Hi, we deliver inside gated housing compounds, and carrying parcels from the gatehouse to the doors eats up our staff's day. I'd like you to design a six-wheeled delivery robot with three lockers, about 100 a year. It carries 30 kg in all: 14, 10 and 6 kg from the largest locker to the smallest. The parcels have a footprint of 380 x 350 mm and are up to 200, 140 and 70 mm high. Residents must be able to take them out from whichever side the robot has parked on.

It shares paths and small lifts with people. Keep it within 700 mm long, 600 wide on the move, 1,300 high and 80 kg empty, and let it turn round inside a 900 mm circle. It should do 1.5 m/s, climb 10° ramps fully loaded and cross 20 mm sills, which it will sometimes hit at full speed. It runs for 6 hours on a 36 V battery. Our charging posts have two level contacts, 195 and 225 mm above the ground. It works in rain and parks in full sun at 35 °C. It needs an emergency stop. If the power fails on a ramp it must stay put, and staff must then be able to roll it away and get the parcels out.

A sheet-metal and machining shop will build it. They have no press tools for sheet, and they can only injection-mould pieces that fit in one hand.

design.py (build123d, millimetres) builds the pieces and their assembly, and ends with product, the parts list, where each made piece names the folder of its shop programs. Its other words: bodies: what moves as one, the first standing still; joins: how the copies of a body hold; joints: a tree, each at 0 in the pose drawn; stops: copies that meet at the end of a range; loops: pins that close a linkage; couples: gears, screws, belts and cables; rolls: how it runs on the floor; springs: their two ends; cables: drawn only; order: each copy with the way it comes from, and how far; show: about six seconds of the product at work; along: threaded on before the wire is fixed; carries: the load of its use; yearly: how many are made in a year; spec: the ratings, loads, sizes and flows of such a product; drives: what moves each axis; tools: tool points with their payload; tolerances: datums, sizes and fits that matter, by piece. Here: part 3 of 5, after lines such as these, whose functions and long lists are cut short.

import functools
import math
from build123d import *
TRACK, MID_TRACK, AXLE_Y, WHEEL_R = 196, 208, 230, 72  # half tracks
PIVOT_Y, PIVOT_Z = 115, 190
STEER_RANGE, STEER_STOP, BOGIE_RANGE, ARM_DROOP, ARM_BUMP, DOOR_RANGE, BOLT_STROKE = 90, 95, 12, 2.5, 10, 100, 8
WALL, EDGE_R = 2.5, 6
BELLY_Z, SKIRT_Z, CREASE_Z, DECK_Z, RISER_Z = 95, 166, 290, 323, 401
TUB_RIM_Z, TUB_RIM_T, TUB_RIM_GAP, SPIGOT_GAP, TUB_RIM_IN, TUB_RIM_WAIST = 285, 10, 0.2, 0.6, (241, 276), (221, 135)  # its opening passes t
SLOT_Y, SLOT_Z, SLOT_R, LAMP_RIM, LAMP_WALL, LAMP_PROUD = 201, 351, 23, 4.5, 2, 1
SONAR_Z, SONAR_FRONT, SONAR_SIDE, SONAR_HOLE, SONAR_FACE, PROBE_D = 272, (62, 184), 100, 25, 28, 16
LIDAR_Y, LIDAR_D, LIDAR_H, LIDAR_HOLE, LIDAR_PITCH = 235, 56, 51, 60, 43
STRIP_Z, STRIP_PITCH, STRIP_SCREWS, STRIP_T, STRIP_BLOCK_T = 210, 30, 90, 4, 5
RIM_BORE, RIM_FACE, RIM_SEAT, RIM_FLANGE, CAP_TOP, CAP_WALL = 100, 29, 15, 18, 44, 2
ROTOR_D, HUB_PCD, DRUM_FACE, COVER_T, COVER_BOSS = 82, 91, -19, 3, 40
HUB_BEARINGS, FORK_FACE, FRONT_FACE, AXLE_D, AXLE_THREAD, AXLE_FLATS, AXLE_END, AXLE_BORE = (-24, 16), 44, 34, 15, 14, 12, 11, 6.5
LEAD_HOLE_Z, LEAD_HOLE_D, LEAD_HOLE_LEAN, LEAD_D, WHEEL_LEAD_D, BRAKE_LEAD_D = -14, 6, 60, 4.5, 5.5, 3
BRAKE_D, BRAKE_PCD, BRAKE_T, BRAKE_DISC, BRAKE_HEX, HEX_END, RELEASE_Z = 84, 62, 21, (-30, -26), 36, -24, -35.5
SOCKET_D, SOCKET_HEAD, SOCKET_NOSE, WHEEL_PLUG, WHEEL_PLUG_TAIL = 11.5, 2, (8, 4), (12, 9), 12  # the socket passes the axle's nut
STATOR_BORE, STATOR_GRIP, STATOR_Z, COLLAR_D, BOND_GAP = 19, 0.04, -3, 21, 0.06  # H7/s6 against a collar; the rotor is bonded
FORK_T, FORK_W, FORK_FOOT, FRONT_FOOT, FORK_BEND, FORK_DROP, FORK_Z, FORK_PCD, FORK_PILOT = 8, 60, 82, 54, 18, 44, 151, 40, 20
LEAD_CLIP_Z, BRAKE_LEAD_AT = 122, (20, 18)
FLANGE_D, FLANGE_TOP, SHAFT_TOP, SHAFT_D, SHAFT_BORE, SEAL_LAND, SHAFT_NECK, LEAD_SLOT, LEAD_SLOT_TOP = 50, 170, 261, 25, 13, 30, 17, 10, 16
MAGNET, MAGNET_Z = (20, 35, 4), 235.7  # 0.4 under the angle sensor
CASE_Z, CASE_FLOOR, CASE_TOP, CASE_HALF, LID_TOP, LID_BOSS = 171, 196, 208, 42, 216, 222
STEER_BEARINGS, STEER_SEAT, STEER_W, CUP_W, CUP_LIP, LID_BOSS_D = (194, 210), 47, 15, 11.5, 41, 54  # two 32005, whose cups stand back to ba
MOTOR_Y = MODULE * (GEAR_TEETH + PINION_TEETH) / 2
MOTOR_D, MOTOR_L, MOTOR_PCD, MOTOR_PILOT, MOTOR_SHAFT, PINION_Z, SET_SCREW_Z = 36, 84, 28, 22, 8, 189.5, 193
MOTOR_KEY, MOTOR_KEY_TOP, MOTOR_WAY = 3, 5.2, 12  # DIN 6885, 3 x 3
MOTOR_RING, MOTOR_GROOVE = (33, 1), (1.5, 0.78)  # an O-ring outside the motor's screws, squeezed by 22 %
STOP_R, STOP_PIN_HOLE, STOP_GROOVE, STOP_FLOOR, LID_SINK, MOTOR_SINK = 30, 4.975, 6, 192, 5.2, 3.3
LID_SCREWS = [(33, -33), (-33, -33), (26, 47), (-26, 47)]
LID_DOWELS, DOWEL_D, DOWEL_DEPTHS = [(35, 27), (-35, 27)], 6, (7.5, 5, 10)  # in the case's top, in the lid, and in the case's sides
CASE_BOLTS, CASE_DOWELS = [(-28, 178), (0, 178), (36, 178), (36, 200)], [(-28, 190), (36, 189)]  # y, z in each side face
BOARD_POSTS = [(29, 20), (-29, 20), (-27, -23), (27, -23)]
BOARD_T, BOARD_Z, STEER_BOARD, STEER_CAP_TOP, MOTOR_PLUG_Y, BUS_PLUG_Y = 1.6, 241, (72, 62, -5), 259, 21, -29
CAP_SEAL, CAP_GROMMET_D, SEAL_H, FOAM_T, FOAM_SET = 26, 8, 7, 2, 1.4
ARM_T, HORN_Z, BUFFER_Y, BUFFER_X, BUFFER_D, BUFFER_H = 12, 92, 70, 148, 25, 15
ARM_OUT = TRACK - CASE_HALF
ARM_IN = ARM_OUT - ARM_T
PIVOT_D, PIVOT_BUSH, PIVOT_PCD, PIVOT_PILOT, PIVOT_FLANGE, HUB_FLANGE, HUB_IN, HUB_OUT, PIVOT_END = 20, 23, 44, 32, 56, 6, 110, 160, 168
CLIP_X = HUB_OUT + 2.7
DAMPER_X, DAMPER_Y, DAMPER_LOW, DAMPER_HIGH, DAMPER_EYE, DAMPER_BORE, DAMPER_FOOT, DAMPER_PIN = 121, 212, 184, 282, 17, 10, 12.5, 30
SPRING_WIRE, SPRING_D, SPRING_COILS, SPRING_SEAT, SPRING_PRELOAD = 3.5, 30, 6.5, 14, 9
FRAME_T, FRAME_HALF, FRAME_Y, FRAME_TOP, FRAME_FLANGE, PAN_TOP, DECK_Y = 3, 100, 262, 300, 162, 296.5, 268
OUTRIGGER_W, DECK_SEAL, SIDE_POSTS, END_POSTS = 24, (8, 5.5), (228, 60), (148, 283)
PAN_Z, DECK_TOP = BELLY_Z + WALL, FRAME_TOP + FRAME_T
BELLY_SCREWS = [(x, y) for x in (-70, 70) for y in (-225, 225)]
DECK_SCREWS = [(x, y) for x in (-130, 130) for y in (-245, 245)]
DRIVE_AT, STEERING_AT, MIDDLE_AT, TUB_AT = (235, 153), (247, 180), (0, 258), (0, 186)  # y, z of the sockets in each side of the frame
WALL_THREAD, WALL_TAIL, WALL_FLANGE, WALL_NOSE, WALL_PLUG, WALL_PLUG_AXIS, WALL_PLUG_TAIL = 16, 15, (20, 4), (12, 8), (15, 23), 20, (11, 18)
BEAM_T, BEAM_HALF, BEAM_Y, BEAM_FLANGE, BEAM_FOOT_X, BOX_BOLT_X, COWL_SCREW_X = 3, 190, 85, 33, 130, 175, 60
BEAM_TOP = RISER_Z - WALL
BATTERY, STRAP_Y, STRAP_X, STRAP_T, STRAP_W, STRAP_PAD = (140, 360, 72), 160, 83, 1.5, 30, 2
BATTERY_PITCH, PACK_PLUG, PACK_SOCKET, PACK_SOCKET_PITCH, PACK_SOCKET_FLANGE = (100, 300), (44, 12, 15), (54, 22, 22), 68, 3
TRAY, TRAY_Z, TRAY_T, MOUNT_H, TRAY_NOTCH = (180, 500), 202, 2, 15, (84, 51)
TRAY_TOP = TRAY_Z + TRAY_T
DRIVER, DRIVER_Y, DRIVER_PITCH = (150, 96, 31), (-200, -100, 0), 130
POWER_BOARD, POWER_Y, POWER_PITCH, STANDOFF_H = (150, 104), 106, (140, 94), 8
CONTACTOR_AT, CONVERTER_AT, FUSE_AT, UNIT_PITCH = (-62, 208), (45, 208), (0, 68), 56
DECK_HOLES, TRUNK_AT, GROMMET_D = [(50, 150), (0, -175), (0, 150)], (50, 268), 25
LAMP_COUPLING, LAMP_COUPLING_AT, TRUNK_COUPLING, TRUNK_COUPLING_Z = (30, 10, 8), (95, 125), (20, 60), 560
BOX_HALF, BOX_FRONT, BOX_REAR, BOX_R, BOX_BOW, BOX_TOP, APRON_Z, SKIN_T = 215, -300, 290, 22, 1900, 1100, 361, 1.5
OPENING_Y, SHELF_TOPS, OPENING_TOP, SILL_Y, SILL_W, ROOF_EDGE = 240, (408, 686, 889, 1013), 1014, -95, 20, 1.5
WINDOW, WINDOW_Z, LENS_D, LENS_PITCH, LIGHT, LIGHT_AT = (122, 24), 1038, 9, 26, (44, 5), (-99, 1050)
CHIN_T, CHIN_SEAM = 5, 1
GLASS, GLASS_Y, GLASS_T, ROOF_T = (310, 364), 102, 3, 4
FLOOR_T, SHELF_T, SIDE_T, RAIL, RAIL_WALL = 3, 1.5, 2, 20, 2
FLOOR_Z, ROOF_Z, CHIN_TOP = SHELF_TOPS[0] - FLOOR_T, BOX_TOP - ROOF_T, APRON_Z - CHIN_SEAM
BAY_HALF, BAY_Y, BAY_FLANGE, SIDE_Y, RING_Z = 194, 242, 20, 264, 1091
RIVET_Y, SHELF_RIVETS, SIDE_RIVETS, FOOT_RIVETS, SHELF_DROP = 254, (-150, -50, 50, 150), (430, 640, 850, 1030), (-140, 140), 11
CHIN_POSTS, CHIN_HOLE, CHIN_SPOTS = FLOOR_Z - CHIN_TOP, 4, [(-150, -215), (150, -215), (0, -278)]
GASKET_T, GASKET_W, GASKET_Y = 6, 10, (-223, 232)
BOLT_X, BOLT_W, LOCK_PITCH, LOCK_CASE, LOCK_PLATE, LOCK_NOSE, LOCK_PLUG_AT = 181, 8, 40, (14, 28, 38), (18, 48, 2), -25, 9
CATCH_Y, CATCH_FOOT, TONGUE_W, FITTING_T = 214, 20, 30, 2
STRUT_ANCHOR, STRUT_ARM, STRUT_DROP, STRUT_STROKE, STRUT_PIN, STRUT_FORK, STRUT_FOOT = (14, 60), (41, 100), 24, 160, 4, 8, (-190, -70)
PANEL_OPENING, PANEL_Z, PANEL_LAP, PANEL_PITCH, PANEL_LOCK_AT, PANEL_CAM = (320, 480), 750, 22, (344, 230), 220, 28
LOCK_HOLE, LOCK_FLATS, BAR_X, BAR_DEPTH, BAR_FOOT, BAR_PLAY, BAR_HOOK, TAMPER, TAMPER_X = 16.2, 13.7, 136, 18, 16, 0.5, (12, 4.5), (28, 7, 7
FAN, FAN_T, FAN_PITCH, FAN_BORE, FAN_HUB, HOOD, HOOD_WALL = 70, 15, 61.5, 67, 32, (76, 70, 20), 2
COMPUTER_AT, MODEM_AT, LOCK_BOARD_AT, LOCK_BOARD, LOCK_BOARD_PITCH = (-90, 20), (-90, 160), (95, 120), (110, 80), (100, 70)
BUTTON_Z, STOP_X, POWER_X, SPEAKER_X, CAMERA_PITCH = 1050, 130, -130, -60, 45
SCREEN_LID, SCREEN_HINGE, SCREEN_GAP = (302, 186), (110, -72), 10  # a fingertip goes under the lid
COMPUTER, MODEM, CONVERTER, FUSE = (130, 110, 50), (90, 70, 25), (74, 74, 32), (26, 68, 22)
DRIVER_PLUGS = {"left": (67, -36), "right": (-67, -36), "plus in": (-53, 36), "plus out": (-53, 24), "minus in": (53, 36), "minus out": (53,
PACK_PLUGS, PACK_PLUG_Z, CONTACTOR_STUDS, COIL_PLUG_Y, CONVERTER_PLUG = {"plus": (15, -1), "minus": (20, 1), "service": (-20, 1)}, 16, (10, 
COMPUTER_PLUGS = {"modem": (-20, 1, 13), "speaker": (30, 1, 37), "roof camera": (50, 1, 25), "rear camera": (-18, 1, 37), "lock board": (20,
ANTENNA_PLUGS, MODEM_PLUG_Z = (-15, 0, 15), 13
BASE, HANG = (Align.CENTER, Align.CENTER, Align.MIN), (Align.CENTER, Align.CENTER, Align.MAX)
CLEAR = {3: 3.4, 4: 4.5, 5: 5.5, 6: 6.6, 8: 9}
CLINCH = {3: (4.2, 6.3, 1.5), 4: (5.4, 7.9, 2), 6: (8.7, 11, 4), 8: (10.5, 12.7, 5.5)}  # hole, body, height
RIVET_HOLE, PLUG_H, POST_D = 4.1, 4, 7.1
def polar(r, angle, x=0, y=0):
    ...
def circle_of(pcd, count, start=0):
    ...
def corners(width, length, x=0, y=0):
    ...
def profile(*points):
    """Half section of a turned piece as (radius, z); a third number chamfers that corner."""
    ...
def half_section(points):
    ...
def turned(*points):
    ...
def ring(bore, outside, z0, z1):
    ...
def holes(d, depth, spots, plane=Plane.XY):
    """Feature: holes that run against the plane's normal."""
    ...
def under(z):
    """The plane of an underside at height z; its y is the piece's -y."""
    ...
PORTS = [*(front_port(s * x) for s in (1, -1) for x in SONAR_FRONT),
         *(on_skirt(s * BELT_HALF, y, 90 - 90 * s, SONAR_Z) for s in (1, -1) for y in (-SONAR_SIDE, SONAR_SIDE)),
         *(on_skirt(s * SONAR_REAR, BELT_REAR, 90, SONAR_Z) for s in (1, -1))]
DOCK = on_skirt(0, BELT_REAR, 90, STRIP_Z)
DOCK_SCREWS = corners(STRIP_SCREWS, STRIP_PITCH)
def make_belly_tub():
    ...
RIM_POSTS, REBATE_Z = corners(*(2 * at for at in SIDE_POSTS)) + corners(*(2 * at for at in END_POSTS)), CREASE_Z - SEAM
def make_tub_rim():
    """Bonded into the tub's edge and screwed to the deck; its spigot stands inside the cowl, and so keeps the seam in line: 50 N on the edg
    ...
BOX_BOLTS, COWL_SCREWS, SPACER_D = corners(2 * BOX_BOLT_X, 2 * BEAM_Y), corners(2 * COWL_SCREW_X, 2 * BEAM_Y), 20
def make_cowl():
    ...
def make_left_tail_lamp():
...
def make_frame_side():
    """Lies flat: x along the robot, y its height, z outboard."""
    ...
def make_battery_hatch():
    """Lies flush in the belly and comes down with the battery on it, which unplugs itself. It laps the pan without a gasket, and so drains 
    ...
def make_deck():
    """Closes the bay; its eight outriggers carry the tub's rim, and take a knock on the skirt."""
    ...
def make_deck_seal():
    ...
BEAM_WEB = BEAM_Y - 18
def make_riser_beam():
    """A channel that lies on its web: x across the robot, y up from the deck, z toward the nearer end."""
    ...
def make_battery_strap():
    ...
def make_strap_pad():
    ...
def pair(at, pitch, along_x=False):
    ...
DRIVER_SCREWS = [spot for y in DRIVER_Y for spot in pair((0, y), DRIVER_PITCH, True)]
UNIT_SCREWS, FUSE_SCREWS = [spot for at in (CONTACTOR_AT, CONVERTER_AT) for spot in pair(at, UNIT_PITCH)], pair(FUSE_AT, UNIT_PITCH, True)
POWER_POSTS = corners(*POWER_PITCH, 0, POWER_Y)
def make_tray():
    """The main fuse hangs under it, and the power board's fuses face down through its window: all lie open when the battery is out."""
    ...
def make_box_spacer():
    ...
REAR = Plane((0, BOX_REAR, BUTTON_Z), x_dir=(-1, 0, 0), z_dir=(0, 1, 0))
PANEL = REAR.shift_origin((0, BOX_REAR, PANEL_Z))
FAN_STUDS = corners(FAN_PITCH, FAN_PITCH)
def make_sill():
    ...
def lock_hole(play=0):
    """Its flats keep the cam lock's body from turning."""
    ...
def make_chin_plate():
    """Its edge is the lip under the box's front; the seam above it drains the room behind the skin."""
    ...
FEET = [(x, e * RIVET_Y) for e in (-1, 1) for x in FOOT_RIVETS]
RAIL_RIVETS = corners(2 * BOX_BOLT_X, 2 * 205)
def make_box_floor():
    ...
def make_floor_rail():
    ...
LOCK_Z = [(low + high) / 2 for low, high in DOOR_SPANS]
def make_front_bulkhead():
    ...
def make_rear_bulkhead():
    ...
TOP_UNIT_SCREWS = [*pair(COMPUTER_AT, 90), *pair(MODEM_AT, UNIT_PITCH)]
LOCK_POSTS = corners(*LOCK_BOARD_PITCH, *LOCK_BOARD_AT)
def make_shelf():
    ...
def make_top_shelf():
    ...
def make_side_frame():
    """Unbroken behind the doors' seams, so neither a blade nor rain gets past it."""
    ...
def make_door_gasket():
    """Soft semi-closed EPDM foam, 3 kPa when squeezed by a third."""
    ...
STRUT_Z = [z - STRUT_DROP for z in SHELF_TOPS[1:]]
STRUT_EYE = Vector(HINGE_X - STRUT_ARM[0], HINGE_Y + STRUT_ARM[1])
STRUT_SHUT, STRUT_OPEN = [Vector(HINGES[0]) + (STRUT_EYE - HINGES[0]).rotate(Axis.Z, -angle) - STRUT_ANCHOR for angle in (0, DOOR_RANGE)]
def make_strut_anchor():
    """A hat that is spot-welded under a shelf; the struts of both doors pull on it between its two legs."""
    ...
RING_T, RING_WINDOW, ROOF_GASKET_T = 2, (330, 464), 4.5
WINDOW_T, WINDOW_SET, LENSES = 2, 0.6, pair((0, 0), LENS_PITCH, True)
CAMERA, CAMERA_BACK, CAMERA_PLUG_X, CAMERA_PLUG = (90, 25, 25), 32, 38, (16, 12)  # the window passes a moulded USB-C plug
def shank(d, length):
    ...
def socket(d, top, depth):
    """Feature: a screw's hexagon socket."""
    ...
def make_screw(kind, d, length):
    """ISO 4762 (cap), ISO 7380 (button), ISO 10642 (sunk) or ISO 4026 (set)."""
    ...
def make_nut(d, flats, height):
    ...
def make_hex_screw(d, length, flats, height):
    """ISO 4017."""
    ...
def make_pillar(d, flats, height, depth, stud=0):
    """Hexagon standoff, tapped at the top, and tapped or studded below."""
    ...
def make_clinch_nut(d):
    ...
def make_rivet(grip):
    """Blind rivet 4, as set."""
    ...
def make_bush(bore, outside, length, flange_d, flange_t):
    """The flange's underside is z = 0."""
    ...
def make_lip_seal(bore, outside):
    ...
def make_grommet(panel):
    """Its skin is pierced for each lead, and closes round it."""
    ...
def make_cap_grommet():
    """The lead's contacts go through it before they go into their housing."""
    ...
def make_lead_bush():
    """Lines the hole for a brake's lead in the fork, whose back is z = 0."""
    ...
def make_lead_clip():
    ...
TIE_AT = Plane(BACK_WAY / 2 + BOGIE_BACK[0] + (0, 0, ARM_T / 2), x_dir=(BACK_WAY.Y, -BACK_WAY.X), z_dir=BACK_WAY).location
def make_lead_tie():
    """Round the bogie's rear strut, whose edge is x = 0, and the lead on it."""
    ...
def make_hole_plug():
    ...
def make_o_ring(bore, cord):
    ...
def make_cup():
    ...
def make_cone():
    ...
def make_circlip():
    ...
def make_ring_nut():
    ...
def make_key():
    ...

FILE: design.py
def make_stator():
    with BuildPart() as stator:
        revolve(half_section([(STATOR_BORE / 2, STATOR_Z), (13, STATOR_Z), (13, -2), (22, -2), (22, -11), (25, -11), (25, 11), (22, 11), (22, 2), (13, 2), (13, 10), (STATOR_BORE / 2, 10)]), Axis.Z)
        with BuildSketch():
            Circle(35.5)
            Circle(34, mode=Mode.SUBTRACT)
            with PolarLocations(35, 18, 10):
                Rectangle(4, 2, mode=Mode.SUBTRACT)
        extrude(amount=11, both=True)
        with PolarLocations(29.4, 18):
            Box(9.6, 7.6, 27)  # wound teeth
    return stator.part


def make_rotor():
    with BuildPart() as rotor:
        with BuildSketch():
            Circle((ROTOR_D - BOND_GAP) / 2)
            Circle(36, mode=Mode.SUBTRACT)
            with PolarLocations(36, 20):
                Rectangle(5, 1.5, mode=Mode.SUBTRACT)  # between the magnets
        extrude(amount=12, both=True)
    return rotor.part


RELEASE_AT = Plane((0, -BRAKE_D / 2, RELEASE_Z), x_dir=(1, 0, 0), z_dir=(0, -1, 0))


def release_stem(play):
    return half_section([(0, -7 - play), (4 + play, -7 - play), (4 + play, -4 + play), (3 + play, -4 + play), (3 + play, 1), (0, 1)])


def make_brake_body():
    """Stands round the hub cover's boss."""
    r, bore, back, (low, high) = BRAKE_D / 2, COVER_BOSS / 2 + 1.5, -FORK_FACE, BRAKE_DISC
    with BuildPart() as body:
        revolve(half_section([(12, back), (r, back), (r, high - 1), (r - 2, high - 1), (r - 2, back + BRAKE_T), (bore, back + BRAKE_T), (bore, high), (36, high), (36, low), (bore, low),
                              (bore, COVER_END - 1.5), (12, COVER_END - 1.5)]), Axis.Z)
        holes(4, 10, BRAKE_HOLES, under(back))
        revolve(RELEASE_AT * release_stem(0.05), Axis(RELEASE_AT.origin, RELEASE_AT.z_dir), mode=Mode.SUBTRACT)
    return body.part


def make_brake_release():
    """A quarter turn with the service key lifts the armature by a cam, so that a dead robot can be pushed; it also opens the brake's contact, which locks the drives out."""
    with BuildPart() as head:
        revolve(release_stem(0), Axis.Z)
        with Locations((0, 0, 1)):
            Cylinder(4.5, 4, align=BASE)
        socket(6, 5, 3)
        with Locations((0, 0, 2)):
            Cylinder(0.8, 2.5, align=BASE)  # the pin that keeps a plain key out
    return head.part


def make_brake_disc():
    """Slides on the hub cover's flats, and so finds its own place between armature and end plate."""
    with BuildPart() as disc:
        with BuildSketch(Plane.XY.offset(BRAKE_DISC[0] + 0.2)):
            Circle(35)
            add(hexagon(BRAKE_HEX + 0.1), mode=Mode.SUBTRACT)
        extrude(amount=BRAKE_DISC[1] - BRAKE_DISC[0] - 0.4)
    return disc.part


SOCKET_SHANK = 8


def make_axle_socket():
    """Potted into the mouth of an axle, z = 0."""
    r, nose, top = AXLE_BORE / 2 - 0.05, SOCKET_NOSE[0] / 2, SOCKET_HEAD + SOCKET_NOSE[1]
    return turned((0, -SOCKET_SHANK), (r, -SOCKET_SHANK, 0.5), (r, 0), (SOCKET_D / 2, 0), (SOCKET_D / 2, SOCKET_HEAD), (nose, SOCKET_HEAD), (nose, top, 0.5), (0, top))


def make_wheel_plug():
    """Angled; its lead leaves along x."""
    with BuildPart() as plug:
        Cylinder(WHEEL_PLUG[0] / 2, WHEEL_PLUG[1], align=BASE)
        with Locations(Plane.YZ.shift_origin((0, 0, WHEEL_PLUG[1] / 2))):
            Cylinder(WHEEL_LEAD_D / 2 + 1, WHEEL_PLUG_TAIL, align=BASE)
        holes(SOCKET_NOSE[0], SOCKET_NOSE[1] + 0.5, [(0, 0)], under(0))
    return plug.part


def make_wall_socket():
    """Seals on the frame's outside, z = 0."""
    r, (wide, thick), (nose, long) = WALL_THREAD / 2, WALL_FLANGE, WALL_NOSE
    return turned((0, -WALL_TAIL), (r, -WALL_TAIL, 0.6), (r, 0), (wide / 2, 0), (wide / 2, thick, 0.5), (nose / 2, thick), (nose / 2, thick + long, 0.6), (0, thick + long))


def make_wall_plug():
    """Angled; its leads leave along x."""
    with BuildPart() as plug:
        revolve(half_section(profile((0, WALL_FLANGE[1]), (WALL_PLUG[0] / 2, WALL_FLANGE[1]), (WALL_PLUG[0] / 2, WALL_FLANGE[1] + WALL_PLUG[1], 1), (0, WALL_FLANGE[1] + WALL_PLUG[1]))), Axis.Z)
        with Locations(Plane.YZ.shift_origin((0, 0, WALL_PLUG_AXIS))):
            Cylinder(WALL_PLUG_TAIL[0] / 2, WALL_PLUG_TAIL[1], align=BASE)
        holes(WALL_NOSE[0], WALL_NOSE[1] + 1, [(0, 0)], under(WALL_FLANGE[1]))
    return plug.part


def make_steering_motor():
    r = MOTOR_D / 2
    with BuildPart() as motor:
        revolve(half_section(profile((MOTOR_SHAFT / 2 + 0.05, -2), (MOTOR_PILOT / 2 - 0.03, -2), (MOTOR_PILOT / 2 - 0.03, 0), (r, 0), (r, 40), (r - 1, 40), (r - 1, 42), (r, 42),
                                     (r, MOTOR_L, 2), (0, MOTOR_L), (0, 10.2), (MOTOR_SHAFT / 2 + 0.05, 10.2))), Axis.Z)
        holes(3, 7, circle_of(MOTOR_PCD, 4, 45), under(0))
    return motor.part


def make_motor_shaft():
    with BuildPart() as shaft:
        revolve(half_section(profile((0, -26), (MOTOR_SHAFT / 2 - 0.01, -26, 0.5), (MOTOR_SHAFT / 2 - 0.01, 10), (0, 10))), Axis.Z)
        with BuildSketch(Plane.YZ.offset(MOTOR_KEY_TOP)), Locations((0, -17.5)):  # its key, as sold
            SlotOverall(16, MOTOR_KEY - 0.02, rotation=90)
        extrude(amount=-MOTOR_KEY)
    return shaft.part


def damper_eye():
    """Feature: the eye at the origin and the spring seat above it."""
    Cylinder(8, DAMPER_EYE, rotation=(0, 90, 0))
    revolve(half_section([(0, 5), (6, 5), (6, 11), (SPRING_D / 2, 11), (SPRING_D / 2, SPRING_SEAT), (0, SPRING_SEAT)]), Axis.Z)
    Cylinder(DAMPER_BORE / 2 + 0.02, 30, rotation=(0, 90, 0), mode=Mode.SUBTRACT)


DAMPER_TRAVEL, PISTON_AT, DAMPER_GUIDE = (-9, 26), 40, 5  # the buffers are squeezed by 3.4 and 6.7 before it runs out


def make_damper_body():
    low, high = PISTON_AT - DAMPER_TRAVEL[1], PISTON_AT + 4 - DAMPER_TRAVEL[0]
    with BuildPart() as body:
        damper_eye()
        revolve(half_section([(8.05, low), (10.5, low), (10.5, high + DAMPER_GUIDE), (3.05, high + DAMPER_GUIDE), (3.05, high), (8.05, high)]), Axis.Z)
    return body.part


def make_damper_rod():
    end = DAMPER_HIGH - DAMPER_LOW - PISTON_AT
    return turned((0, 7.5), (3, 7.5, 0.5), (3, end - 4), (8, end - 4), (8, end), (0, end))


def make_damper_eye():
    with BuildPart() as eye:
        damper_eye()
        holes(6, 8, [(0, 0)], Plane.XY.offset(SPRING_SEAT))
    return eye.part


STRUT_NECK, STRUT_ROOM, STRUT_PISTON, STRUT_GUIDE = 16, 24, 6, 10


def strut_fork():
    """Feature: a fork end; its pin stands upright at the origin, and the strut lies along x."""
    Cylinder(STRUT_FORK / 2, STRUT_FORK)
    Box(STRUT_NECK, STRUT_FORK, STRUT_FORK, align=(Align.MIN, Align.CENTER, Align.CENTER))
    Box(2 * STRUT_NECK - 4, STRUT_FORK, FITTING_T + 0.6, mode=Mode.SUBTRACT)
    Cylinder(STRUT_PIN / 2, STRUT_FORK, mode=Mode.SUBTRACT)

def make_strut_tube():
    end = STRUT_ROOM + STRUT_STROKE + STRUT_PISTON
    with BuildPart() as tube:
        strut_fork()
        revolve(Rot(0, 90, 0) * half_section([(0, STRUT_NECK), (6, STRUT_NECK), (6, end + STRUT_GUIDE), (2.04, end + STRUT_GUIDE), (2.04, end), (5.04, end), (5.04, STRUT_ROOM), (0, STRUT_ROOM)]), Axis.X)
    return tube.part


def make_strut_rod():
    end = STRUT_OPEN.length - STRUT_ROOM - STRUT_STROKE
    with BuildPart() as rod:
        strut_fork()
        revolve(Rot(0, 90, 0) * half_section([(0, STRUT_NECK), (2, STRUT_NECK), (2, end - STRUT_PISTON), (5, end - STRUT_PISTON), (5, end), (0, end)]), Axis.X)
    return rod.part


def plugs(sockets):
    """Feature: keyed plugs, each in the socket at a plane."""
    with Locations(*sockets):
        Box(7, 8, PLUG_H, align=BASE)
        Box(2, 10, PLUG_H - 1, align=BASE)


def on_top(size, spots):
    return [Plane.XY.shift_origin((x, y, 0)).offset(size[2]) for x, y in spots]


def on_wall(size, heading, across, z):
    """A socket in the wall that looks toward that heading; across is its x or y."""
    x, y = (round(c) for c in polar(1, heading))
    return Plane((x * size[0] / 2 + abs(y) * across, y * size[1] / 2 + abs(x) * across, z), x_dir=(0, 0, 1), z_dir=(x, y, 0))


COMPUTER_SOCKETS = {name: on_wall(COMPUTER, 90 * face, across, z) for name, (across, face, z) in COMPUTER_PLUGS.items()}
MODEM_SOCKETS = [*(on_wall(MODEM, 180, y, MODEM_PLUG_Z) for y in ANTENNA_PLUGS), on_wall(MODEM, -90, COMPUTER_PLUGS["modem"][0], MODEM_PLUG_Z)]
PACK_SOCKETS = {name: on_wall(PACK_SOCKET, 90 * face, x, PACK_PLUG_Z) for name, (x, face) in PACK_PLUGS.items()}
FUSE_SOCKETS = [on_wall(FUSE, heading, 0, FUSE[2] / 2) for heading in (90, -90)]


def make_unit(size, screws, d=4, r=4, fins=0, sockets=()):
    """A cased unit that stands on z = 0, with tapped holes below."""
    with BuildPart() as unit:
        with BuildSketch():
            RectangleRounded(*size[:2], r)
        extrude(amount=size[2])
        if fins:
            with Locations((0, 0, size[2])), GridLocations(8, 0, fins, 1):
                Box(5, size[1], 6, align=HANG, mode=Mode.SUBTRACT)
        if screws:
            holes(d, 8, screws, under(0))
        if sockets:
            plugs(sockets)
    return unit.part


def make_battery():
    """Its chamfers find the straps, and then its plug the socket."""
    with BuildPart() as pack:
        add(make_unit(BATTERY, BATTERY_SCREWS))
        chamfer(pack.edges().group_by(Axis.Z)[-1], 3)
        with BuildSketch(Plane.XY.offset(BATTERY[2])), Locations((0, STRAP_Y)):
            RectangleRounded(*PACK_PLUG[:2], 3)
        extrude(amount=PACK_PLUG[2])
        chamfer(pack.edges().group_by(Axis.Z)[-1], 2)
    return pack.part


def make_pack_socket():
    with BuildPart() as body:
        add(make_unit(PACK_SOCKET, [], r=2, sockets=PACK_SOCKETS.values()))
        with BuildSketch():
            RectangleRounded(PACK_SOCKET_PITCH + 12, PACK_SOCKET[1], 3)
            cut(CLEAR[4], SOCKET_STUDS)
        extrude(amount=PACK_SOCKET_FLANGE)
        with BuildSketch():
            RectangleRounded(PACK_PLUG[0] + 0.6, PACK_PLUG[1] + 0.6, 3)
        extrude(amount=PACK_PLUG[2] - 2, mode=Mode.SUBTRACT)
    return body.part


def make_trunk_coupling():
    with BuildPart() as coupling:
        Cylinder(TRUNK_COUPLING[0] / 2, TRUNK_COUPLING[1], align=BASE)
        with Locations((0, 0, TRUNK_COUPLING[1] / 2)):
            Box(TRUNK_COUPLING[0] - 4, TRUNK_AT[1] - BAY_Y - SHELF_T, TRUNK_COUPLING[1] / 2, align=(Align.CENTER, Align.MAX, Align.MIN))
    return coupling.part


def make_contactor():
    with BuildPart() as unit:
        add(make_unit((40, 68, 10), pair((0, 0), UNIT_PITCH), r=12, sockets=on_top((40, 68, 10), [(0, COIL_PLUG_Y)])))
        Cylinder(20, 46, align=BASE)
        with Locations(*[(0, y, 46) for y in CONTACTOR_STUDS]):
            Cylinder(4, 8, align=BASE)
    return unit.part


def make_lidar():
    with BuildPart() as lidar:
        add(make_unit((LIDAR_D, LIDAR_D, 14), corners(LIDAR_PITCH, LIDAR_PITCH), 3, 6, sockets=[on_wall((LIDAR_D, LIDAR_D), -90, 0, 8)]))
        revolve(half_section(profile((0, 14), (LIDAR_D / 2 - 0.5, 14), (LIDAR_D / 2 - 0.5, 28), (LIDAR_D / 2 - 2, 28), (LIDAR_D / 2 - 3.5, LIDAR_H, 2), (0, LIDAR_H))), Axis.Z)
    return lidar.part


LOCK_BACK, BOLT_COLLAR = LOCK_NOSE + LOCK_CASE[2], LOCK_NOSE + 11.5


def make_lock_body():
    """Goes in from the bay, socket first, through the bulkhead, whose back is z = 0; the bolt stands out toward -z."""
    with BuildPart() as body:
        with Locations((0, 0, -SHELF_T)):
            Box(*LOCK_PLATE, align=HANG)
        with Locations((0, 0, LOCK_NOSE)):
            Box(*LOCK_CASE, align=BASE)
        with Locations((0, 0, BOLT_COLLAR)):
            Box(BOLT_W + 0.2, BOLT_W + 0.2, 16, align=HANG, mode=Mode.SUBTRACT)
            Box(BOLT_W + 3, BOLT_W + 3, 3 + BOLT_STROKE, align=BASE, mode=Mode.SUBTRACT)
            Cylinder(1.6, LOCK_CASE[2], align=BASE, mode=Mode.SUBTRACT)
        holes(CLEAR[3], 6, pair((0, 0), LOCK_PITCH))
        plugs([Plane.XY.shift_origin((0, LOCK_PLUG_AT, 0)).offset(LOCK_BACK)])
    return body.part


def make_lock_bolt():
    """The knob on its tail draws it by hand."""
    tip = LOCK_NOSE - 7
    with BuildPart() as bolt:
        with BuildSketch(Plane.XZ):
            Polygon((-BOLT_W / 2, BOLT_COLLAR), (-BOLT_W / 2, tip), (-BOLT_W / 2 + 0.5, tip), (BOLT_W / 2, LOCK_NOSE + 0.5), (BOLT_W / 2, BOLT_COLLAR), align=None)
        extrude(amount=BOLT_W / 2, both=True)
        with Locations((0, 0, BOLT_COLLAR)):
            Box(BOLT_W + 2.8, BOLT_W + 2.8, 3, align=BASE)
        revolve(half_section(profile((0, BOLT_COLLAR), (1.5, BOLT_COLLAR), (1.5, LOCK_BACK + 6), (3.5, LOCK_BACK + 6), (3.5, LOCK_BACK + 10, 1), (0, LOCK_BACK + 10))), Axis.Z)
    return bolt.part


BARREL_L, CAM_T = 8, 2


def make_panel_lock():
    """The panel's outside is z = 0."""
    with BuildPart() as body:
        extrude(lock_hole(0.2), -BARREL_L)
        holes(11.1, BARREL_L, [(0, 0)])
        revolve(half_section(profile((6.55, 0), (9.5, 0), (9.5, 2, 0.8), (6.55, 2))), Axis.Z)
    return body.part


def make_panel_lock_plug():
    with BuildPart() as plug:
        revolve(half_section([(0, -BARREL_L - 0.1), (5.5, -BARREL_L - 0.1), (5.5, 0.05), (6.5, 0.05), (6.5, 2), (0, 2)]), Axis.Z)
        with Locations((0, 0, 2)):
            Box(1.5, 7, 3, align=HANG, mode=Mode.SUBTRACT)
        holes(4, 6, [(0, 0)], under(-BARREL_L - 0.1))
    return plug.part


def make_panel_cam():
    """Cranked, so that its tip lies behind the skin."""
    root, tip = -BARREL_L - 0.1, -2 * SKIN_T - FOAM_SET - 0.1
    top = [(-7, root), (12, root), (16, tip), (PANEL_CAM, tip)]
    with BuildPart() as cam:
        with BuildSketch(Plane.YZ):
            Polygon(*top, *[(y, z - CAM_T) for y, z in top[::-1]], align=None)
        extrude(amount=6.5, both=True)
        holes(CLEAR[4], CAM_T, [(0, 0)], Plane.XY.offset(root))
    return cam.part


def make_fan_frame():
    """Its inlet is z = 0; three struts at the outlet carry the motor."""
    with BuildPart() as frame:
        with BuildSketch():
            RectangleRounded(FAN, FAN, 4)
            cut(FAN_BORE, [(0, 0)])
            cut(4.3, FAN_STUDS)
        extrude(amount=FAN_T)
        with BuildSketch(Plane.XY.offset(FAN_T)):
            Circle(FAN_HUB / 2)
            with PolarLocations(0, 3, 90):
                Rectangle(FAN_BORE / 2 + 1, 4, align=(Align.MIN, Align.CENTER))
        extrude(amount=-2.4)
        with Locations((0, 0, FAN_T)):
            Cylinder(4, FAN_T - 4, align=HANG)
    return frame.part


def make_fan_rotor():
    middle = FAN_T / 2 - 1
    with BuildPart() as blade, Locations(Pos(FAN_BORE / 4, 0, middle) * Rot(35, 0, 0)):
        Box(FAN_BORE / 2 - 3, 16, 1)
    with BuildPart() as rotor:
        with Locations((0, 0, middle)):
            Cylinder(FAN_HUB / 2, FAN_T - 4)
        with PolarLocations(0, 7):
            add(blade.part)
        holes(8.1, FAN_T - 3.9, [(0, 0)], Plane.XY.offset(FAN_T))
    return rotor.part


def make_light():
    """Status lamp; its lens fills the slot in the skin, whose outside is z = 0."""
    with BuildPart() as light:
        with BuildSketch():
            SlotOverall(LIGHT[0] - 0.4, LIGHT[1] - 0.4)
        extrude(amount=-SKIN_T - 0.1)
        with Locations((0, 0, -SKIN_T - 0.1)):
            Box(LIGHT[0] + 12, LIGHT[1] + 10, 5, align=HANG)
    return light.part


def make_depth_camera():
    with BuildPart() as camera:
        add(make_unit(CAMERA, pair((0, 0), CAMERA_PITCH, True), 3, 10))
        holes(LENS_D - 2, 1, LENSES, Plane.XY.offset(CAMERA[2]))
    return camera.part


def make_screen_hinge():
    """Fixed half of a friction hinge; its pin is the x axis."""
    with BuildPart() as hinge:
        with Locations((0, 0, -SCREEN_GAP)):
            Box(30, 12, 2, align=BASE)
        with Locations((-11, 0, -SCREEN_GAP), (11, 0, -SCREEN_GAP)):
            Box(6, 9, SCREEN_GAP + 4.5, align=BASE)
        Cylinder(2, 28, rotation=(0, 90, 0))
    return hinge.part


def make_screen_leaf():
    """Its other half, which lies under the lid."""
    with BuildPart() as leaf:
        Cylinder(4.5, 15.6, rotation=(0, 90, 0))
        with Locations((0, 0, -2)):
            Box(15.6, 12, 2, align=(Align.CENTER, Align.MIN, Align.MIN))
        with Locations((0, 10.5, -2)):
            Box(30, 24, 2, align=(Align.CENTER, Align.MIN, Align.MIN))
        Cylinder(2.02, 20, rotation=(0, 90, 0), mode=Mode.SUBTRACT)
    return leaf.part


def make_roof_camera():
    with BuildPart() as camera:
        with Locations((0, 0, -2.2)):
            Cylinder(6.9, 12, align=HANG)
    return camera.part


# Places. Wheels are numbered front left, front right, rear left, rear right, middle left, middle right; doors from the lower left up, then the right
SIDES = (1, -1)
CORNERS = [(s, e) for e in (-1, 1) for s in SIDES]
WHEELS = [(s, s * TRACK, e * AXLE_Y) for s, e in CORNERS] + [(s, s * MID_TRACK, 0) for s in SIDES]
DOORS = [(s, level) for s in SIDES for level in range(3)]
UP, DOWN, AHEAD, BEHIND = (0, 0, 1), (0, 0, -1), (0, -1, 0), (0, 1, 0)
OVER = Rot(180, 0, 0)


def side_of(s, x, y=0, z=0):
    """A face that looks outboard on side s: z outboard, y up."""
    return Plane((s * x, y, z), x_dir=(0, s, 0), z_dir=(s, 0, 0)).location


def end_of(e, y, x=0, z=0):
    """A face that looks toward end e: z outward, y up."""
    return Plane((x, e * y, z), x_dir=(-e, 0, 0), z_dir=(0, e, 0)).location


def along(x, y=0, z=0):
    """Lays a flat piece upright, with its x along the robot."""
    return side_of(1, x, y, z)


def spread(places, spots, z=0, turn=Location()):
    return [place * Pos(x, y, z) * turn for place in places for x, y in spots]


def spot(place, *at):
    return (place * Pos(*at)).position


def on(spots, z, turn=Location()):
    return spread([Location()], spots, z, turn)


def copies(piece, places, z=0, turn=Location()):
    return [place * Pos(0, 0, z) * turn * piece for place in places]


def inside_skin(screws, z):
    return [Pos(math.copysign(BOX_HALF - SKIN_T, x), y, z) * Rot(0, 0, 180 * (x < 0)) for x, y in screws]


HUBS = [Pos(x, y, WHEEL_R) * Rot(0, 0, 90 - 90 * s) * Rot(0, 90, 0) for s, x, y in WHEELS]
UNITS = [Pos(s * TRACK, e * AXLE_Y) * Rot(0, 0, 90 + 90 * e) for s, e in CORNERS]
FORKS = [Pos(s * TRACK, e * AXLE_Y) * Rot(0, 0, 90 - 90 * s) for s, e in CORNERS]
MOTORS = [unit * Pos(0, MOTOR_Y) for unit in UNITS]
PIVOTS = [side_of(s, 0, e * PIVOT_Y, PIVOT_Z) for s, e in CORNERS]
ARMS = [along(s * (ARM_IN + ARM_T / 2) - ARM_T / 2, e * PIVOT_Y, PIVOT_Z) for s, e in CORNERS]
BRACKETS = [FRONT_AXLE] * 2 + [CORNER_AXLE] * 2 + [MID_AXLE] * 2
BRACKET_BACKS = [hub * Pos(0, 0, -sum(bracket)) * OVER for hub, bracket in zip(HUBS, BRACKETS)]
FORK_LEGS, BRAKED = [place * leg.location for place, leg in zip(FORKS, [FRONT_LEG] * 2 + [FORK_LEG] * 2)], [3, 4, 5, 6]
BEARING_AT = [unit * end for unit in UNITS for end in (Pos(0, 0, STEER_BEARINGS[0]) * OVER, Pos(0, 0, STEER_BEARINGS[1]))]
DRIVE_PLUGS, STEERING_PLUGS = [[side_of(s, FRAME_HALF, e * y, z) * Rot(0, 0, 90) for s, e in CORNERS] for y, z in (DRIVE_AT, STEERING_AT)]
DRIVE_PLUGS += [side_of(s, FRAME_HALF, *MIDDLE_AT) * Rot(0, 0, 90 + 90 * s) for s in SIDES]
TUB_PLUGS = [side_of(s, FRAME_HALF, *TUB_AT) * Rot(0, 0, 90 - 90 * s) for s in SIDES]
BRAKES = [HUBS[k - 1] for k in BRAKED]
WHEEL_PLUGS = [back * Pos(0, 0, AXLE_END + SOCKET_HEAD) * Rot(0, 0, -90 * WHEELS[k][0] if k > 3 else 180) for k, back in enumerate(BRACKET_BACKS)]
DAMPERS = [Pos(s * DAMPER_X, DAMPER_Y, DAMPER_LOW) for s in SIDES]
DAMPER_PINS = [side_of(s, ARM_IN, DAMPER_Y, DAMPER_LOW) * OVER for s in SIDES] + [side_of(s, FRAME_HALF, DAMPER_Y, DAMPER_HIGH) for s in SIDES]
DOOR_AT = [Plane((s * BOX_HALF, 0, LOCK_Z[level]), x_dir=BEHIND, z_dir=(-s, 0, 0)).location for s, level in DOORS]
LOCK_AT = [Plane((s * BOLT_X, BAY_Y + SHELF_T, LOCK_Z[level]), x_dir=(s, 0, 0), z_dir=BEHIND).location for s, level in DOORS]
STRUT_ENDS = [[Vector(s * x, y, STRUT_Z[level]) for x, y in (STRUT_ANCHOR, (STRUT_EYE.X, STRUT_EYE.Y))] for s, level in DOORS]
LUG_AT = [Plane((s * BOX_HALF, 0, STRUT_Z[level]), x_dir=BEHIND, z_dir=(0, 0, s)).location for s, level in DOORS]
PANEL_LOCK, FUSE_PLACE = PANEL.location * Pos(0, PANEL_LOCK_AT, FOAM_SET + SKIN_T), Pos(*FUSE_AT, TRAY_Z) * Rot(0, 0, 90) * OVER
FAN_AT, PANEL_BACK = REAR.location * Pos(0, 0, -SKIN_T) * OVER, PANEL.location * Pos(0, 0, FOAM_SET)
TAMPER_AT = PANEL.location * Pos(-TAMPER_X, PANEL_OPENING[1] / 2 + 8, -SKIN_T) * OVER
PACK_SOCKET_AT = Pos(0, STRAP_Y, PAN_Z + FRAME_T + STRAP_ROOM + STRAP_T)
PORT_AT, GLASS_TOP = [port.location for port in PORTS], Pos(0, 0, BOX_TOP + GLASS_T)
SCREEN_HINGES = on(pair((0, SCREEN_HINGE[1]), 2 * SCREEN_HINGE[0], True), BOX_TOP + GLASS_T + SCREEN_GAP)
SCREEN_BUMPERS = on(pair((0, 100), 292, True), BOX_TOP + GLASS_T) + on(pair((0, 2 * SCREEN_HINGE[1] - 100), 292, True), BOX_TOP)  # under the lid shut, and open
MOUNT_Z, TOP_Z, STANDOFF_TOP = TRAY_Z - MOUNT_H, SHELF_TOPS[-1], TRAY_Z + STANDOFF_H
ANTENNAS, LAMP_AT, LAMP_TOP = [(x, -185) for x in (-100, 0, 100)], (190, 240), SLOT_Z + SLOT_R - LAMP_RIM + LAMP_WALL

if __name__ == "__main__":
    assembly = Compound(children=[
        Pos(0, 0, PAN_Z) * make_frame_pan(),  # Frame pan-1
        *copies(make_frame_side(), [side_of(s, FRAME_HALF - FRAME_T) for s in SIDES]),  # Frame side
        *copies(make_clinch_nut(4), on(BELLY_SCREWS, PAN_Z + FRAME_T)),  # Belly nut
        *copies(make_clinch_nut(6), on(BUFFERS, FRAME_TOP)),  # Buffer nut
        *copies(make_clinch_nut(6), on(DECK_SCREWS, FRAME_TOP - FRAME_T, OVER)),  # Deck nut
        *copies(make_clinch_nut(8), on(BEAM_FEET, FRAME_TOP - FRAME_T, OVER)),  # Beam nut
        *copies(turned((0, 0), (2, 0), (2, 12, 0.5), (0, 12)), on(STRAP_STUDS, PAN_Z)),  # Strap stud
        *copies(make_clinch_nut(4), on(HATCH_SCREWS, PAN_Z + FRAME_T)),  # Hatch nut
        Pos(0, 0, BELLY_Z) * make_battery_hatch(),  # Battery hatch-1
        *copies(make_screw("button", 4, 8), on(HATCH_SCREWS, BELLY_Z, OVER)),  # Hatch screw
        *copies(make_screw("button", 4, 8), on(BATTERY_SCREWS, BELLY_Z, OVER)),  # Battery screw
        *copies(make_hole_plug(), [side_of(s, FRAME_HALF - FRAME_T, -DAMPER_Y, DAMPER_HIGH) for s in SIDES]),  # Hole plug
        *copies(make_wall_socket(), DRIVE_PLUGS),  # Drive socket
        *copies(make_wall_socket(), STEERING_PLUGS),  # Steering socket
        *copies(make_wall_socket(), TUB_PLUGS),  # Tub socket
        *copies(make_nut(WALL_THREAD, 19, 3), DRIVE_PLUGS + STEERING_PLUGS + TUB_PLUGS, -FRAME_T, OVER),  # Wall nut
        *copies(make_wall_plug(), DRIVE_PLUGS),  # Drive plug
        *copies(make_wall_plug(), STEERING_PLUGS),  # Steering plug
        *copies(make_wall_plug(), TUB_PLUGS),  # Tub plug
        *copies(make_grommet(FRAME_T), on(DECK_HOLES, FRAME_TOP) + on([TRUNK_AT], FLOOR_Z)),  # Grommet
        Pos(0, 0, PAN_Z) * make_battery(),  # Battery-1
        *copies(make_battery_strap(), on(pair((0, 0), 2 * STRAP_Y), PAN_Z + FRAME_T)),  # Battery strap
        *copies(make_strap_pad(), on(pair((0, 0), 2 * STRAP_Y), PAN_Z + BATTERY[2] - 1)),  # Strap pad
        *copies(turned((0, 0), (2, 0), (2, 12, 0.5), (0, 12)), spread([PACK_SOCKET_AT], SOCKET_STUDS, -STRAP_T)),  # Socket stud
        PACK_SOCKET_AT * make_pack_socket(),  # Pack socket-1
        *copies(make_nut(4, 7, 3.2) + ring(4, 6.4, 3.2, 5), spread([PACK_SOCKET_AT], SOCKET_STUDS, PACK_SOCKET_FLANGE)),  # Socket nut
        *copies(make_pillar(4, 7, MOUNT_Z - PAN_Z - FRAME_T - STRAP_T, 12), on(STRAP_STUDS, PAN_Z + FRAME_T + STRAP_T)),  # Tray pillar
        *copies(turned(*shank(4, 10), (2, 0), (7.5, 0), (7.5, 1.5), (0, 1.5)), on(STRAP_STUDS, MOUNT_Z)),  # Mount stud
        *copies(turned((0, 1.5), (7.5, 1.5), (7, 6), (7.5, 10.5), (0, 10.5)), on(STRAP_STUDS, MOUNT_Z)),  # Mount rubber
        *copies(ring(4, 15, 10.5, MOUNT_H), on(STRAP_STUDS, MOUNT_Z)),  # Mount top
        Pos(0, 0, TRAY_Z) * make_tray(),  # Tray-1
        *copies(make_screw("button", 4, 6), on(STRAP_STUDS, TRAY_TOP)),  # Tray screw
        *copies(make_unit(DRIVER, pair((0, 0), DRIVER_PITCH, True), fins=9, sockets=on_top(DRIVER, DRIVER_PLUGS.values())), on([(0, y) for y in DRIVER_Y], TRAY_TOP)),  # Wheel driver
        Pos(*CONTACTOR_AT, TRAY_TOP) * make_contactor(),  # Contactor-1
        Pos(*CONVERTER_AT, TRAY_TOP) * make_unit(CONVERTER, pair((0, 0), UNIT_PITCH), fins=7, sockets=on_top(CONVERTER, [CONVERTER_PLUG])),  # Converter-1
        FUSE_PLACE * make_unit(FUSE, pair((0, 0), UNIT_PITCH), sockets=FUSE_SOCKETS),  # Main fuse-1
        *copies(make_screw("button", 4, 8), on(FUSE_SCREWS, TRAY_TOP)),  # Fuse screw
        *copies(make_screw("button", 4, 8), on(DRIVER_SCREWS + UNIT_SCREWS, TRAY_Z, OVER) + on(TOP_UNIT_SCREWS, TOP_Z - SHELF_T, OVER)),  # Unit screw
        *copies(ring(3, CLINCH[3][0], 0, STANDOFF_H), on(POWER_POSTS, TRAY_Z) + on(LOCK_POSTS, TOP_Z - SHELF_T)),  # Board standoff
        Pos(0, POWER_Y, STANDOFF_TOP) * make_power_board(),  # Power board-1
        *copies(make_screw("button", 3, 6), on(POWER_POSTS, STANDOFF_TOP + BOARD_T) + on(LOCK_POSTS, TOP_Z - SHELF_T + STANDOFF_H + BOARD_T)),  # Board screw
        Pos(0, 0, FRAME_TOP) * make_deck(),  # Deck-1
        *copies(ring(4, POST_D, 0, STANDOFF_H), on(RIM_POSTS, DECK_TOP, OVER)),  # Rim standoff
        *copies(make_deck_seal(), on(pair((0, 0), 2 * DECK_Y - DECK_SEAL[0] - 1), FRAME_TOP)),  # Deck seal
        *copies(make_screw("button", 6, 12), on(DECK_SCREWS, DECK_TOP)),  # Deck screw
        *copies(make_lidar(), [Pos(0, e * LIDAR_Y, DECK_TOP) * Rot(0, 0, 90 - 90 * e) for e in (-1, 1)]),  # Lidar
        *copies(make_unit(LAMP_COUPLING, [], r=2), on([(s * LAMP_COUPLING_AT[0], LAMP_COUPLING_AT[1]) for s in SIDES], DECK_TOP)),  # Lamp coupling
        *copies(make_screw("cap", 3, 8), on(LIDAR_SCREWS, FRAME_TOP, OVER)),  # Lidar screw
        *copies(make_riser_beam(), [end_of(e, BEAM_WEB, 0, DECK_TOP) for e in (-1, 1)]),  # Riser beam
        *copies(make_screw("cap", 8, 16), on(BEAM_FEET, DECK_TOP + BEAM_T)),  # Beam bolt
        *copies(make_clinch_nut(8), on(BOX_BOLTS, BEAM_TOP - BEAM_T, OVER)),  # Box nut
        *copies(make_clinch_nut(4), on(COWL_SCREWS, BEAM_TOP - BEAM_T, OVER)),  # Cowl nut
        # Suspension
        *copies(make_shaft_flange(), PIVOTS),  # Shaft flange
        *copies(make_screw("cap", 5, 10), spread(PIVOTS, FLANGE_SCREWS, FRAME_HALF - FRAME_T, OVER)),  # Flange screw
        *copies(make_cross_shaft(), PIVOTS[::2]),  # Cross shaft
        *copies(make_screw("set", 4, 16), [p * SHAFT_LOCK.location for p in PIVOTS], PIVOT_R + 16 - PIVOT_FLANGE / 2),  # Shaft screw
        *copies(turned(*shank(6, 10), (3, 0), (BUFFER_D / 2, 0), (BUFFER_D / 2, 2), (0, 2)), on(BUFFERS, FRAME_TOP - FRAME_T, OVER)),  # Buffer stud
        *copies(turned((0, 2), (BUFFER_D / 2, 2), (BUFFER_D / 2 - 0.5, BUFFER_H, 1), (0, BUFFER_H)), on(BUFFERS, FRAME_TOP - FRAME_T, OVER)),  # Buffer
        *copies(make_bogie(), ARMS[:2]),  # Bogie
        *copies(make_rear_arm(), ARMS[2:]),  # Rear arm
        *copies(make_pivot_hub(), PIVOTS),  # Pivot hub
        *copies(make_screw("cap", 5, 18), spread(PIVOTS, HUB_SCREWS, ARM_OUT)),  # Hub screw
        *copies(make_bush(PIVOT_D, PIVOT_BUSH, 16.5, 30, 1.5), [p * end for p in PIVOTS for end in (Pos(0, 0, HUB_IN) * OVER, Pos(0, 0, HUB_OUT))]),  # Pivot bush
        *copies(ring(PIVOT_D + 0.1, 28, -1, 0), PIVOTS, CLIP_X),  # Shim
        *copies(make_circlip(), PIVOTS, CLIP_X + 0.05),  # Circlip
        *copies(make_damper_body(), DAMPERS),  # Damper body
        *copies(make_damper_rod(), DAMPERS, DAMPER_HIGH - DAMPER_LOW, OVER),  # Damper rod
        *copies(make_damper_eye(), DAMPERS, DAMPER_HIGH - DAMPER_LOW, OVER),  # Damper eye
        *copies(make_rear_spring(), DAMPERS, SPRING_SEAT),  # Rear spring
        *copies(make_damper_pivot(), DAMPER_PINS),  # Damper pivot
        *copies(ring(6.4, 12, 0, 1.6), DAMPER_PINS, DAMPER_PIN),  # Damper washer
        *copies(make_hex_screw(6, 40, 10, 4), DAMPER_PINS[:2], DAMPER_PIN + 1.6),  # Damper screw
        *copies(make_screw("cap", 6, 40), DAMPER_PINS[2:], DAMPER_PIN + 1.6),  # Damper bolt
        *copies(make_clinch_nut(6), [side_of(s, FRAME_HALF - FRAME_T, DAMPER_Y, DAMPER_HIGH) * OVER for s in SIDES]),  # Damper nut
        # Steering
        *copies(make_gear_case(), UNITS),  # Gear case
        *copies(make_screw("button", 6, 20), [side_of(s, ARM_IN, e * (AXLE_Y - y), z) * OVER for s, e in CORNERS for y, z in CASE_BOLTS]),  # Case bolt
        *copies(turned((0, 0), (DOWEL_D / 2, 0, 0.6), (DOWEL_D / 2, 20, 0.6), (0, 20)), [side_of(s, ARM_OUT + DOWEL_DEPTHS[2], e * (AXLE_Y - y), z) * OVER for s, e in CORNERS for y, z in CASE_DOWELS]),  # Case dowel
        *copies(make_lip_seal(SEAL_LAND, STEER_SEAT), UNITS, CASE_Z),  # Steering seal
        *copies(make_cone(), BEARING_AT),  # Steering inner ring
        *copies(make_cup(), BEARING_AT),  # Steering outer ring
        *copies(make_steering_shaft(), UNITS),  # Steering shaft
        *copies(make_key(), [u * KEY_SEAT.location for u in UNITS]),  # Key
        *copies(make_steering_gear(), UNITS),  # Steering gear
        *copies(turned((0, 0), (2.5, 0, 0.5), (2.5, 14, 0.5), (0, 14)), spread(UNITS, [(0, -STOP_R)], STOP_FLOOR + 1)),  # Stop pin
        *copies(turned((0, 0), (DOWEL_D / 2, 0, 0.6), (DOWEL_D / 2, 12, 0.6), (0, 12)), spread(UNITS, LID_DOWELS, CASE_TOP - DOWEL_DEPTHS[0])),  # Lid dowel
        *copies(make_gear_lid(), UNITS),  # Gear lid
        *copies(make_screw("cap", 5, 12), spread(UNITS, LID_SCREWS, LID_TOP - LID_SINK)),  # Lid screw
        *copies(make_o_ring(*MOTOR_RING), MOTORS, LID_TOP - MOTOR_GROOVE[1] / 2),  # Motor O-ring
        *copies(make_steering_motor(), MOTORS, LID_TOP),  # Steering motor
        *copies(make_motor_shaft(), MOTORS, LID_TOP),  # Motor shaft
        *copies(make_screw("cap", 3, 10), spread(UNITS, MOTOR_SCREWS, CASE_TOP + MOTOR_SINK, OVER)),  # Motor screw
        *copies(make_pinion(), MOTORS),  # Pinion
        *copies(make_screw("set", 4, 5), [m * SET_SCREW_AT.location for m in MOTORS], MOTOR_KEY_TOP + 5 - SET_SCREW_AT.origin.X),  # Set screw
        *copies(make_ring_nut(), UNITS, NUT_Z),  # Ring nut
        *copies(ring(*MAGNET[:2], 0, MAGNET[2]), UNITS, MAGNET_Z),  # Steering magnet
        *copies(make_pillar(3, 5.5, BOARD_Z - LID_TOP, 8, 6), spread(UNITS, BOARD_POSTS, LID_TOP)),  # Board pillar
        *copies(make_steering_board(), UNITS, BOARD_Z),  # Steering board
        *copies(make_cap_gasket(), UNITS, LID_TOP),  # Cap gasket
        *copies(make_steering_cap(), UNITS),  # Steering cap
        *copies(make_lip_seal(SHAFT_NECK, CAP_SEAL), UNITS, STEER_CAP_TOP, OVER),  # Cap seal

        *copies(make_cap_grommet(), spread(UNITS, CAP_GROMMETS, STEER_CAP_TOP)),  # Cap grommet
        *copies(make_screw("button", 3, 25), spread(UNITS, BOARD_POSTS, STEER_CAP_TOP)),  # Cap screw
        *copies(make_front_fork(), FORKS[:2]),  # Front fork
        *copies(make_fork(), FORKS[2:]),  # Fork
        *copies(make_screw("button", 5, 18), spread(FORKS, FORK_SCREWS, FORK_Z, OVER)),  # Fork screw
        *copies(make_lead_clip(), spread(FORK_LEGS, [(0, LEAD_CLIP_Z - WHEEL_R)], 0, OVER)),  # Lead clip
        *copies(make_lead_bush(), spread(FORK_LEGS[2:], [BRAKE_LEAD_AT], 0, OVER)),  # Lead bush
        *copies(make_lead_tie(), [place * TIE_AT for place in ARMS[:2]]),  # Lead tie
        # Wheels
        *copies(make_front_axle(), HUBS[:2]),  # Front axle
        *copies(make_corner_axle(), HUBS[2:4]),  # Corner axle
        *copies(make_middle_axle(), HUBS[4:]),  # Middle axle
        *copies(make_front_sleeve(), HUBS[:2]),  # Front sleeve
        *copies(make_corner_sleeve(), HUBS[2:4]),  # Corner sleeve
        *copies(make_middle_sleeve(), HUBS[4:]),  # Middle sleeve
        *copies(ring(15.2, 23, 0, 3.4), BRACKET_BACKS),  # Axle washer
        *copies(make_nut(AXLE_THREAD, 21, 7), BRACKET_BACKS, 3.4),  # Axle nut
        *copies(ring(LEAD_D, LEAD_HOLE_D + 0.3, 4, 16), [h * LEAD_HOLE.location for h in HUBS]),  # Lead sleeve
        *copies(make_axle_socket(), BRACKET_BACKS, AXLE_END),  # Axle socket
        *copies(make_wheel_plug(), WHEEL_PLUGS),  # Wheel plug
        *copies(make_stator(), HUBS),  # Stator
        *copies(ring(19.2, 44, 10, 11.6), HUBS),  # Wheel sensor
        *copies(make_rotor(), HUBS),  # Rotor
        *copies(ring(35, 44, -2, 0), HUBS, RIM_SEAT),  # Wheel magnet
        *copies(ring(AXLE_D, 20.4, 0, 9), [h * Pos(0, 0, z) for h in HUBS for z in HUB_BEARINGS]),  # Hub inner ring
        *copies(ring(20.6, 32, 0, 9), [h * Pos(0, 0, z) for h in HUBS for z in HUB_BEARINGS]),  # Hub outer ring
        *copies(make_drum(), HUBS),  # Drum
        *copies(make_hub_cover(), HUBS),  # Hub cover
        *copies(make_lip_seal(20, 30), HUBS, COVER_END),  # Hub seal
        *copies(make_o_ring(O_GROOVE[0], 1.5), HUBS, O_GROOVE[1] + 1),  # Cover O-ring
        *copies(make_screw("cap", 3, 10), spread(HUBS, COVER_SCREWS, DRUM_FACE - COVER_T, OVER)),  # Cover screw
        *copies(make_rim(), HUBS),  # Rim
        *copies(make_tyre(), HUBS),  # Tyre
        *copies(make_screw("button", 4, 10), spread(HUBS, RIM_SCREWS, RIM_FLANGE)),  # Rim screw
        *copies(make_wheel_cap(), HUBS),  # Wheel cap
        *copies(make_brake_body(), BRAKES),  # Brake body
        *copies(make_brake_disc(), BRAKES),  # Brake disc
        *copies(make_brake_release(), BRAKES, 0, RELEASE_AT.location),  # Brake release
        *copies(make_screw("cap", 4, 16), spread(BRACKET_BACKS[2:4], BRAKE_HOLES)),  # Rear brake screw
        *copies(ring(4.3, 10, -MID_FACE, -FORK_FACE), spread(HUBS[4:], BRAKE_HOLES)),  # Brake spacer
        *copies(make_screw("cap", 4, 30), spread(BRACKET_BACKS[4:], BRAKE_HOLES)),  # Brake screw
        # Chassis covers
        make_belly_tub(),  # Belly tub-1
        Pos(0, 0, TUB_RIM_Z) * make_tub_rim(),  # Tub rim-1
        *copies(ring(4.3, 9, 0, 0.8), on(RIM_POSTS, TUB_RIM_Z - 0.8)),  # Tub washer
        *copies(make_screw("button", 4, 16), on(RIM_POSTS, TUB_RIM_Z - 0.8, OVER)),  # Tub screw
        *copies(make_screw("button", 4, 10), on(BELLY_SCREWS, BELLY_Z, OVER) + on(COWL_SCREWS, RISER_Z)),  # Shell screw
        *copies(make_sonar_bezel(), PORT_AT),  # Sonar bezel
        *copies(turned((0, -22), (PROBE_D / 2 - 0.03, -22), (PROBE_D / 2 - 0.03, -2.5, 0.8), (0, -2.5)), PORT_AT),  # Sonar probe
        DOCK.location * make_dock_block(),  # Dock block-1
        *copies(make_charging_strip(), spread([DOCK.location], pair((0, 0), STRIP_PITCH), STRIP_BLOCK_T)),  # Charging strip
        *copies(make_screw("sunk", 4, 20), spread([DOCK.location], DOCK_SCREWS, STRIP_BLOCK_T + STRIP_T)),  # Strip screw
        *copies(make_nut(4, 7, 3.2) + ring(4, 6.4, 3.2, 5), spread([DOCK.location], DOCK_SCREWS, -WALL, OVER)),  # Strip nut
        make_cowl(),  # Cowl-1
        make_left_tail_lamp(),  # Left tail lamp-1
        make_right_tail_lamp(),  # Right tail lamp-1
        *copies(make_unit((10, 70, 2), [], r=1), on(pair((0, LAMP_AT[1]), 2 * LAMP_AT[0], True), LAMP_TOP)),  # Lamp strip
        # Box
        *copies(make_box_spacer(), on(BOX_BOLTS, BEAM_TOP)),  # Box spacer
        Pos(0, 0, FLOOR_Z) * make_box_floor(),  # Box floor-1
        *copies(make_sill(), on(pair((0, 0), 2 * BOX_HALF - SILL_W, True), FLOOR_Z - FLOOR_T)),  # Sill
        *copies(make_floor_rail(), on(pair((0, 0), 2 * BOX_BOLT_X, True), SHELF_TOPS[0] + RAIL / 2)),  # Floor rail
        *copies(make_screw("cap", 8, 20), on(BOX_BOLTS, SHELF_TOPS[0] + RAIL_WALL)),  # Box bolt
        end_of(-1, BAY_Y) * make_front_bulkhead(),  # Front bulkhead-1
        end_of(1, BAY_Y) * make_rear_bulkhead(),  # Rear bulkhead-1
        *copies(make_shelf(), [Pos(0, 0, z) for z in SHELF_TOPS[1:3]]),  # Shelf
        Pos(0, 0, TOP_Z) * make_top_shelf(),  # Top shelf-1
        *copies(make_side_frame(), [along(s * (BAY_HALF + SIDE_T / 2) - SIDE_T / 2) for s in SIDES]),  # Side frame
        *copies(make_door_gasket(), [along(s * (BAY_HALF + SIDE_T + GASKET_T / 2) - GASKET_T / 2) for s in SIDES]),  # Door gasket
        *copies(make_rivet(FLOOR_T + RAIL_WALL), on(RAIL_RIVETS, FLOOR_Z, OVER)),  # Rail rivet
        *copies(make_rivet(FLOOR_T + SHELF_T), on(FEET, FLOOR_Z, OVER)),  # Floor rivet
        *copies(make_rivet(2 * SHELF_T), [end_of(e, BAY_Y + SHELF_T, x, z - SHELF_DROP) for e in (-1, 1) for z in SHELF_TOPS[1:] for x in SHELF_RIVETS]),  # Shelf rivet
        *copies(make_strut_anchor(), [Pos(0, 0, z - FITTING_T / 2) for z in STRUT_Z]),  # Strut anchor
        Pos(*TRUNK_AT, TRUNK_COUPLING_Z) * make_trunk_coupling(),  # Trunk coupling-1
        *copies(make_rivet(SIDE_T + SHELF_T), [side_of(s, BAY_HALF + SIDE_T, e * RIVET_Y, z) for s in SIDES for e in (-1, 1) for z in SIDE_RIVETS]),  # Frame rivet
        *copies(make_clinch_nut(4), on(FEET, RING_Z - SHELF_T, OVER)),  # Frame nut
        *copies(make_screw("button", 4, 8), on(FEET, RING_Z + RING_T)),  # Frame screw
        Pos(0, 0, CHIN_TOP - CHIN_T) * make_chin_plate(),  # Chin plate-1
        *copies(make_pillar(3, 5.5, CHIN_POSTS, 8), on(CHIN_SPOTS, CHIN_TOP)),  # Chin pillar
        *copies(make_screw("button", 3, 10), on(CHIN_SPOTS, SHELF_TOPS[0]) + on(CHIN_SPOTS, CHIN_TOP - CHIN_T, OVER)),  # Chin screw
        *copies(make_lock_body(), LOCK_AT),  # Lock
        *copies(make_lock_bolt(), LOCK_AT),  # Lock bolt
        *copies(make_clinch_nut(3), spread(LOCK_AT, pair((0, 0), LOCK_PITCH))),  # Lock nut
        *copies(make_screw("button", 3, 6), spread(LOCK_AT, pair((0, 0), LOCK_PITCH), -SHELF_T - LOCK_PLATE[2], OVER)),  # Lock screw
        Pos(*COMPUTER_AT, TOP_Z) * make_unit(COMPUTER, pair((0, 0), 90), fins=14, sockets=COMPUTER_SOCKETS.values()),  # Computer-1
        Pos(*MODEM_AT, TOP_Z) * make_unit(MODEM, pair((0, 0), UNIT_PITCH), sockets=MODEM_SOCKETS),  # Modem-1
        Pos(*LOCK_BOARD_AT, TOP_Z - SHELF_T + STANDOFF_H) * make_lock_board(),  # Lock board-1
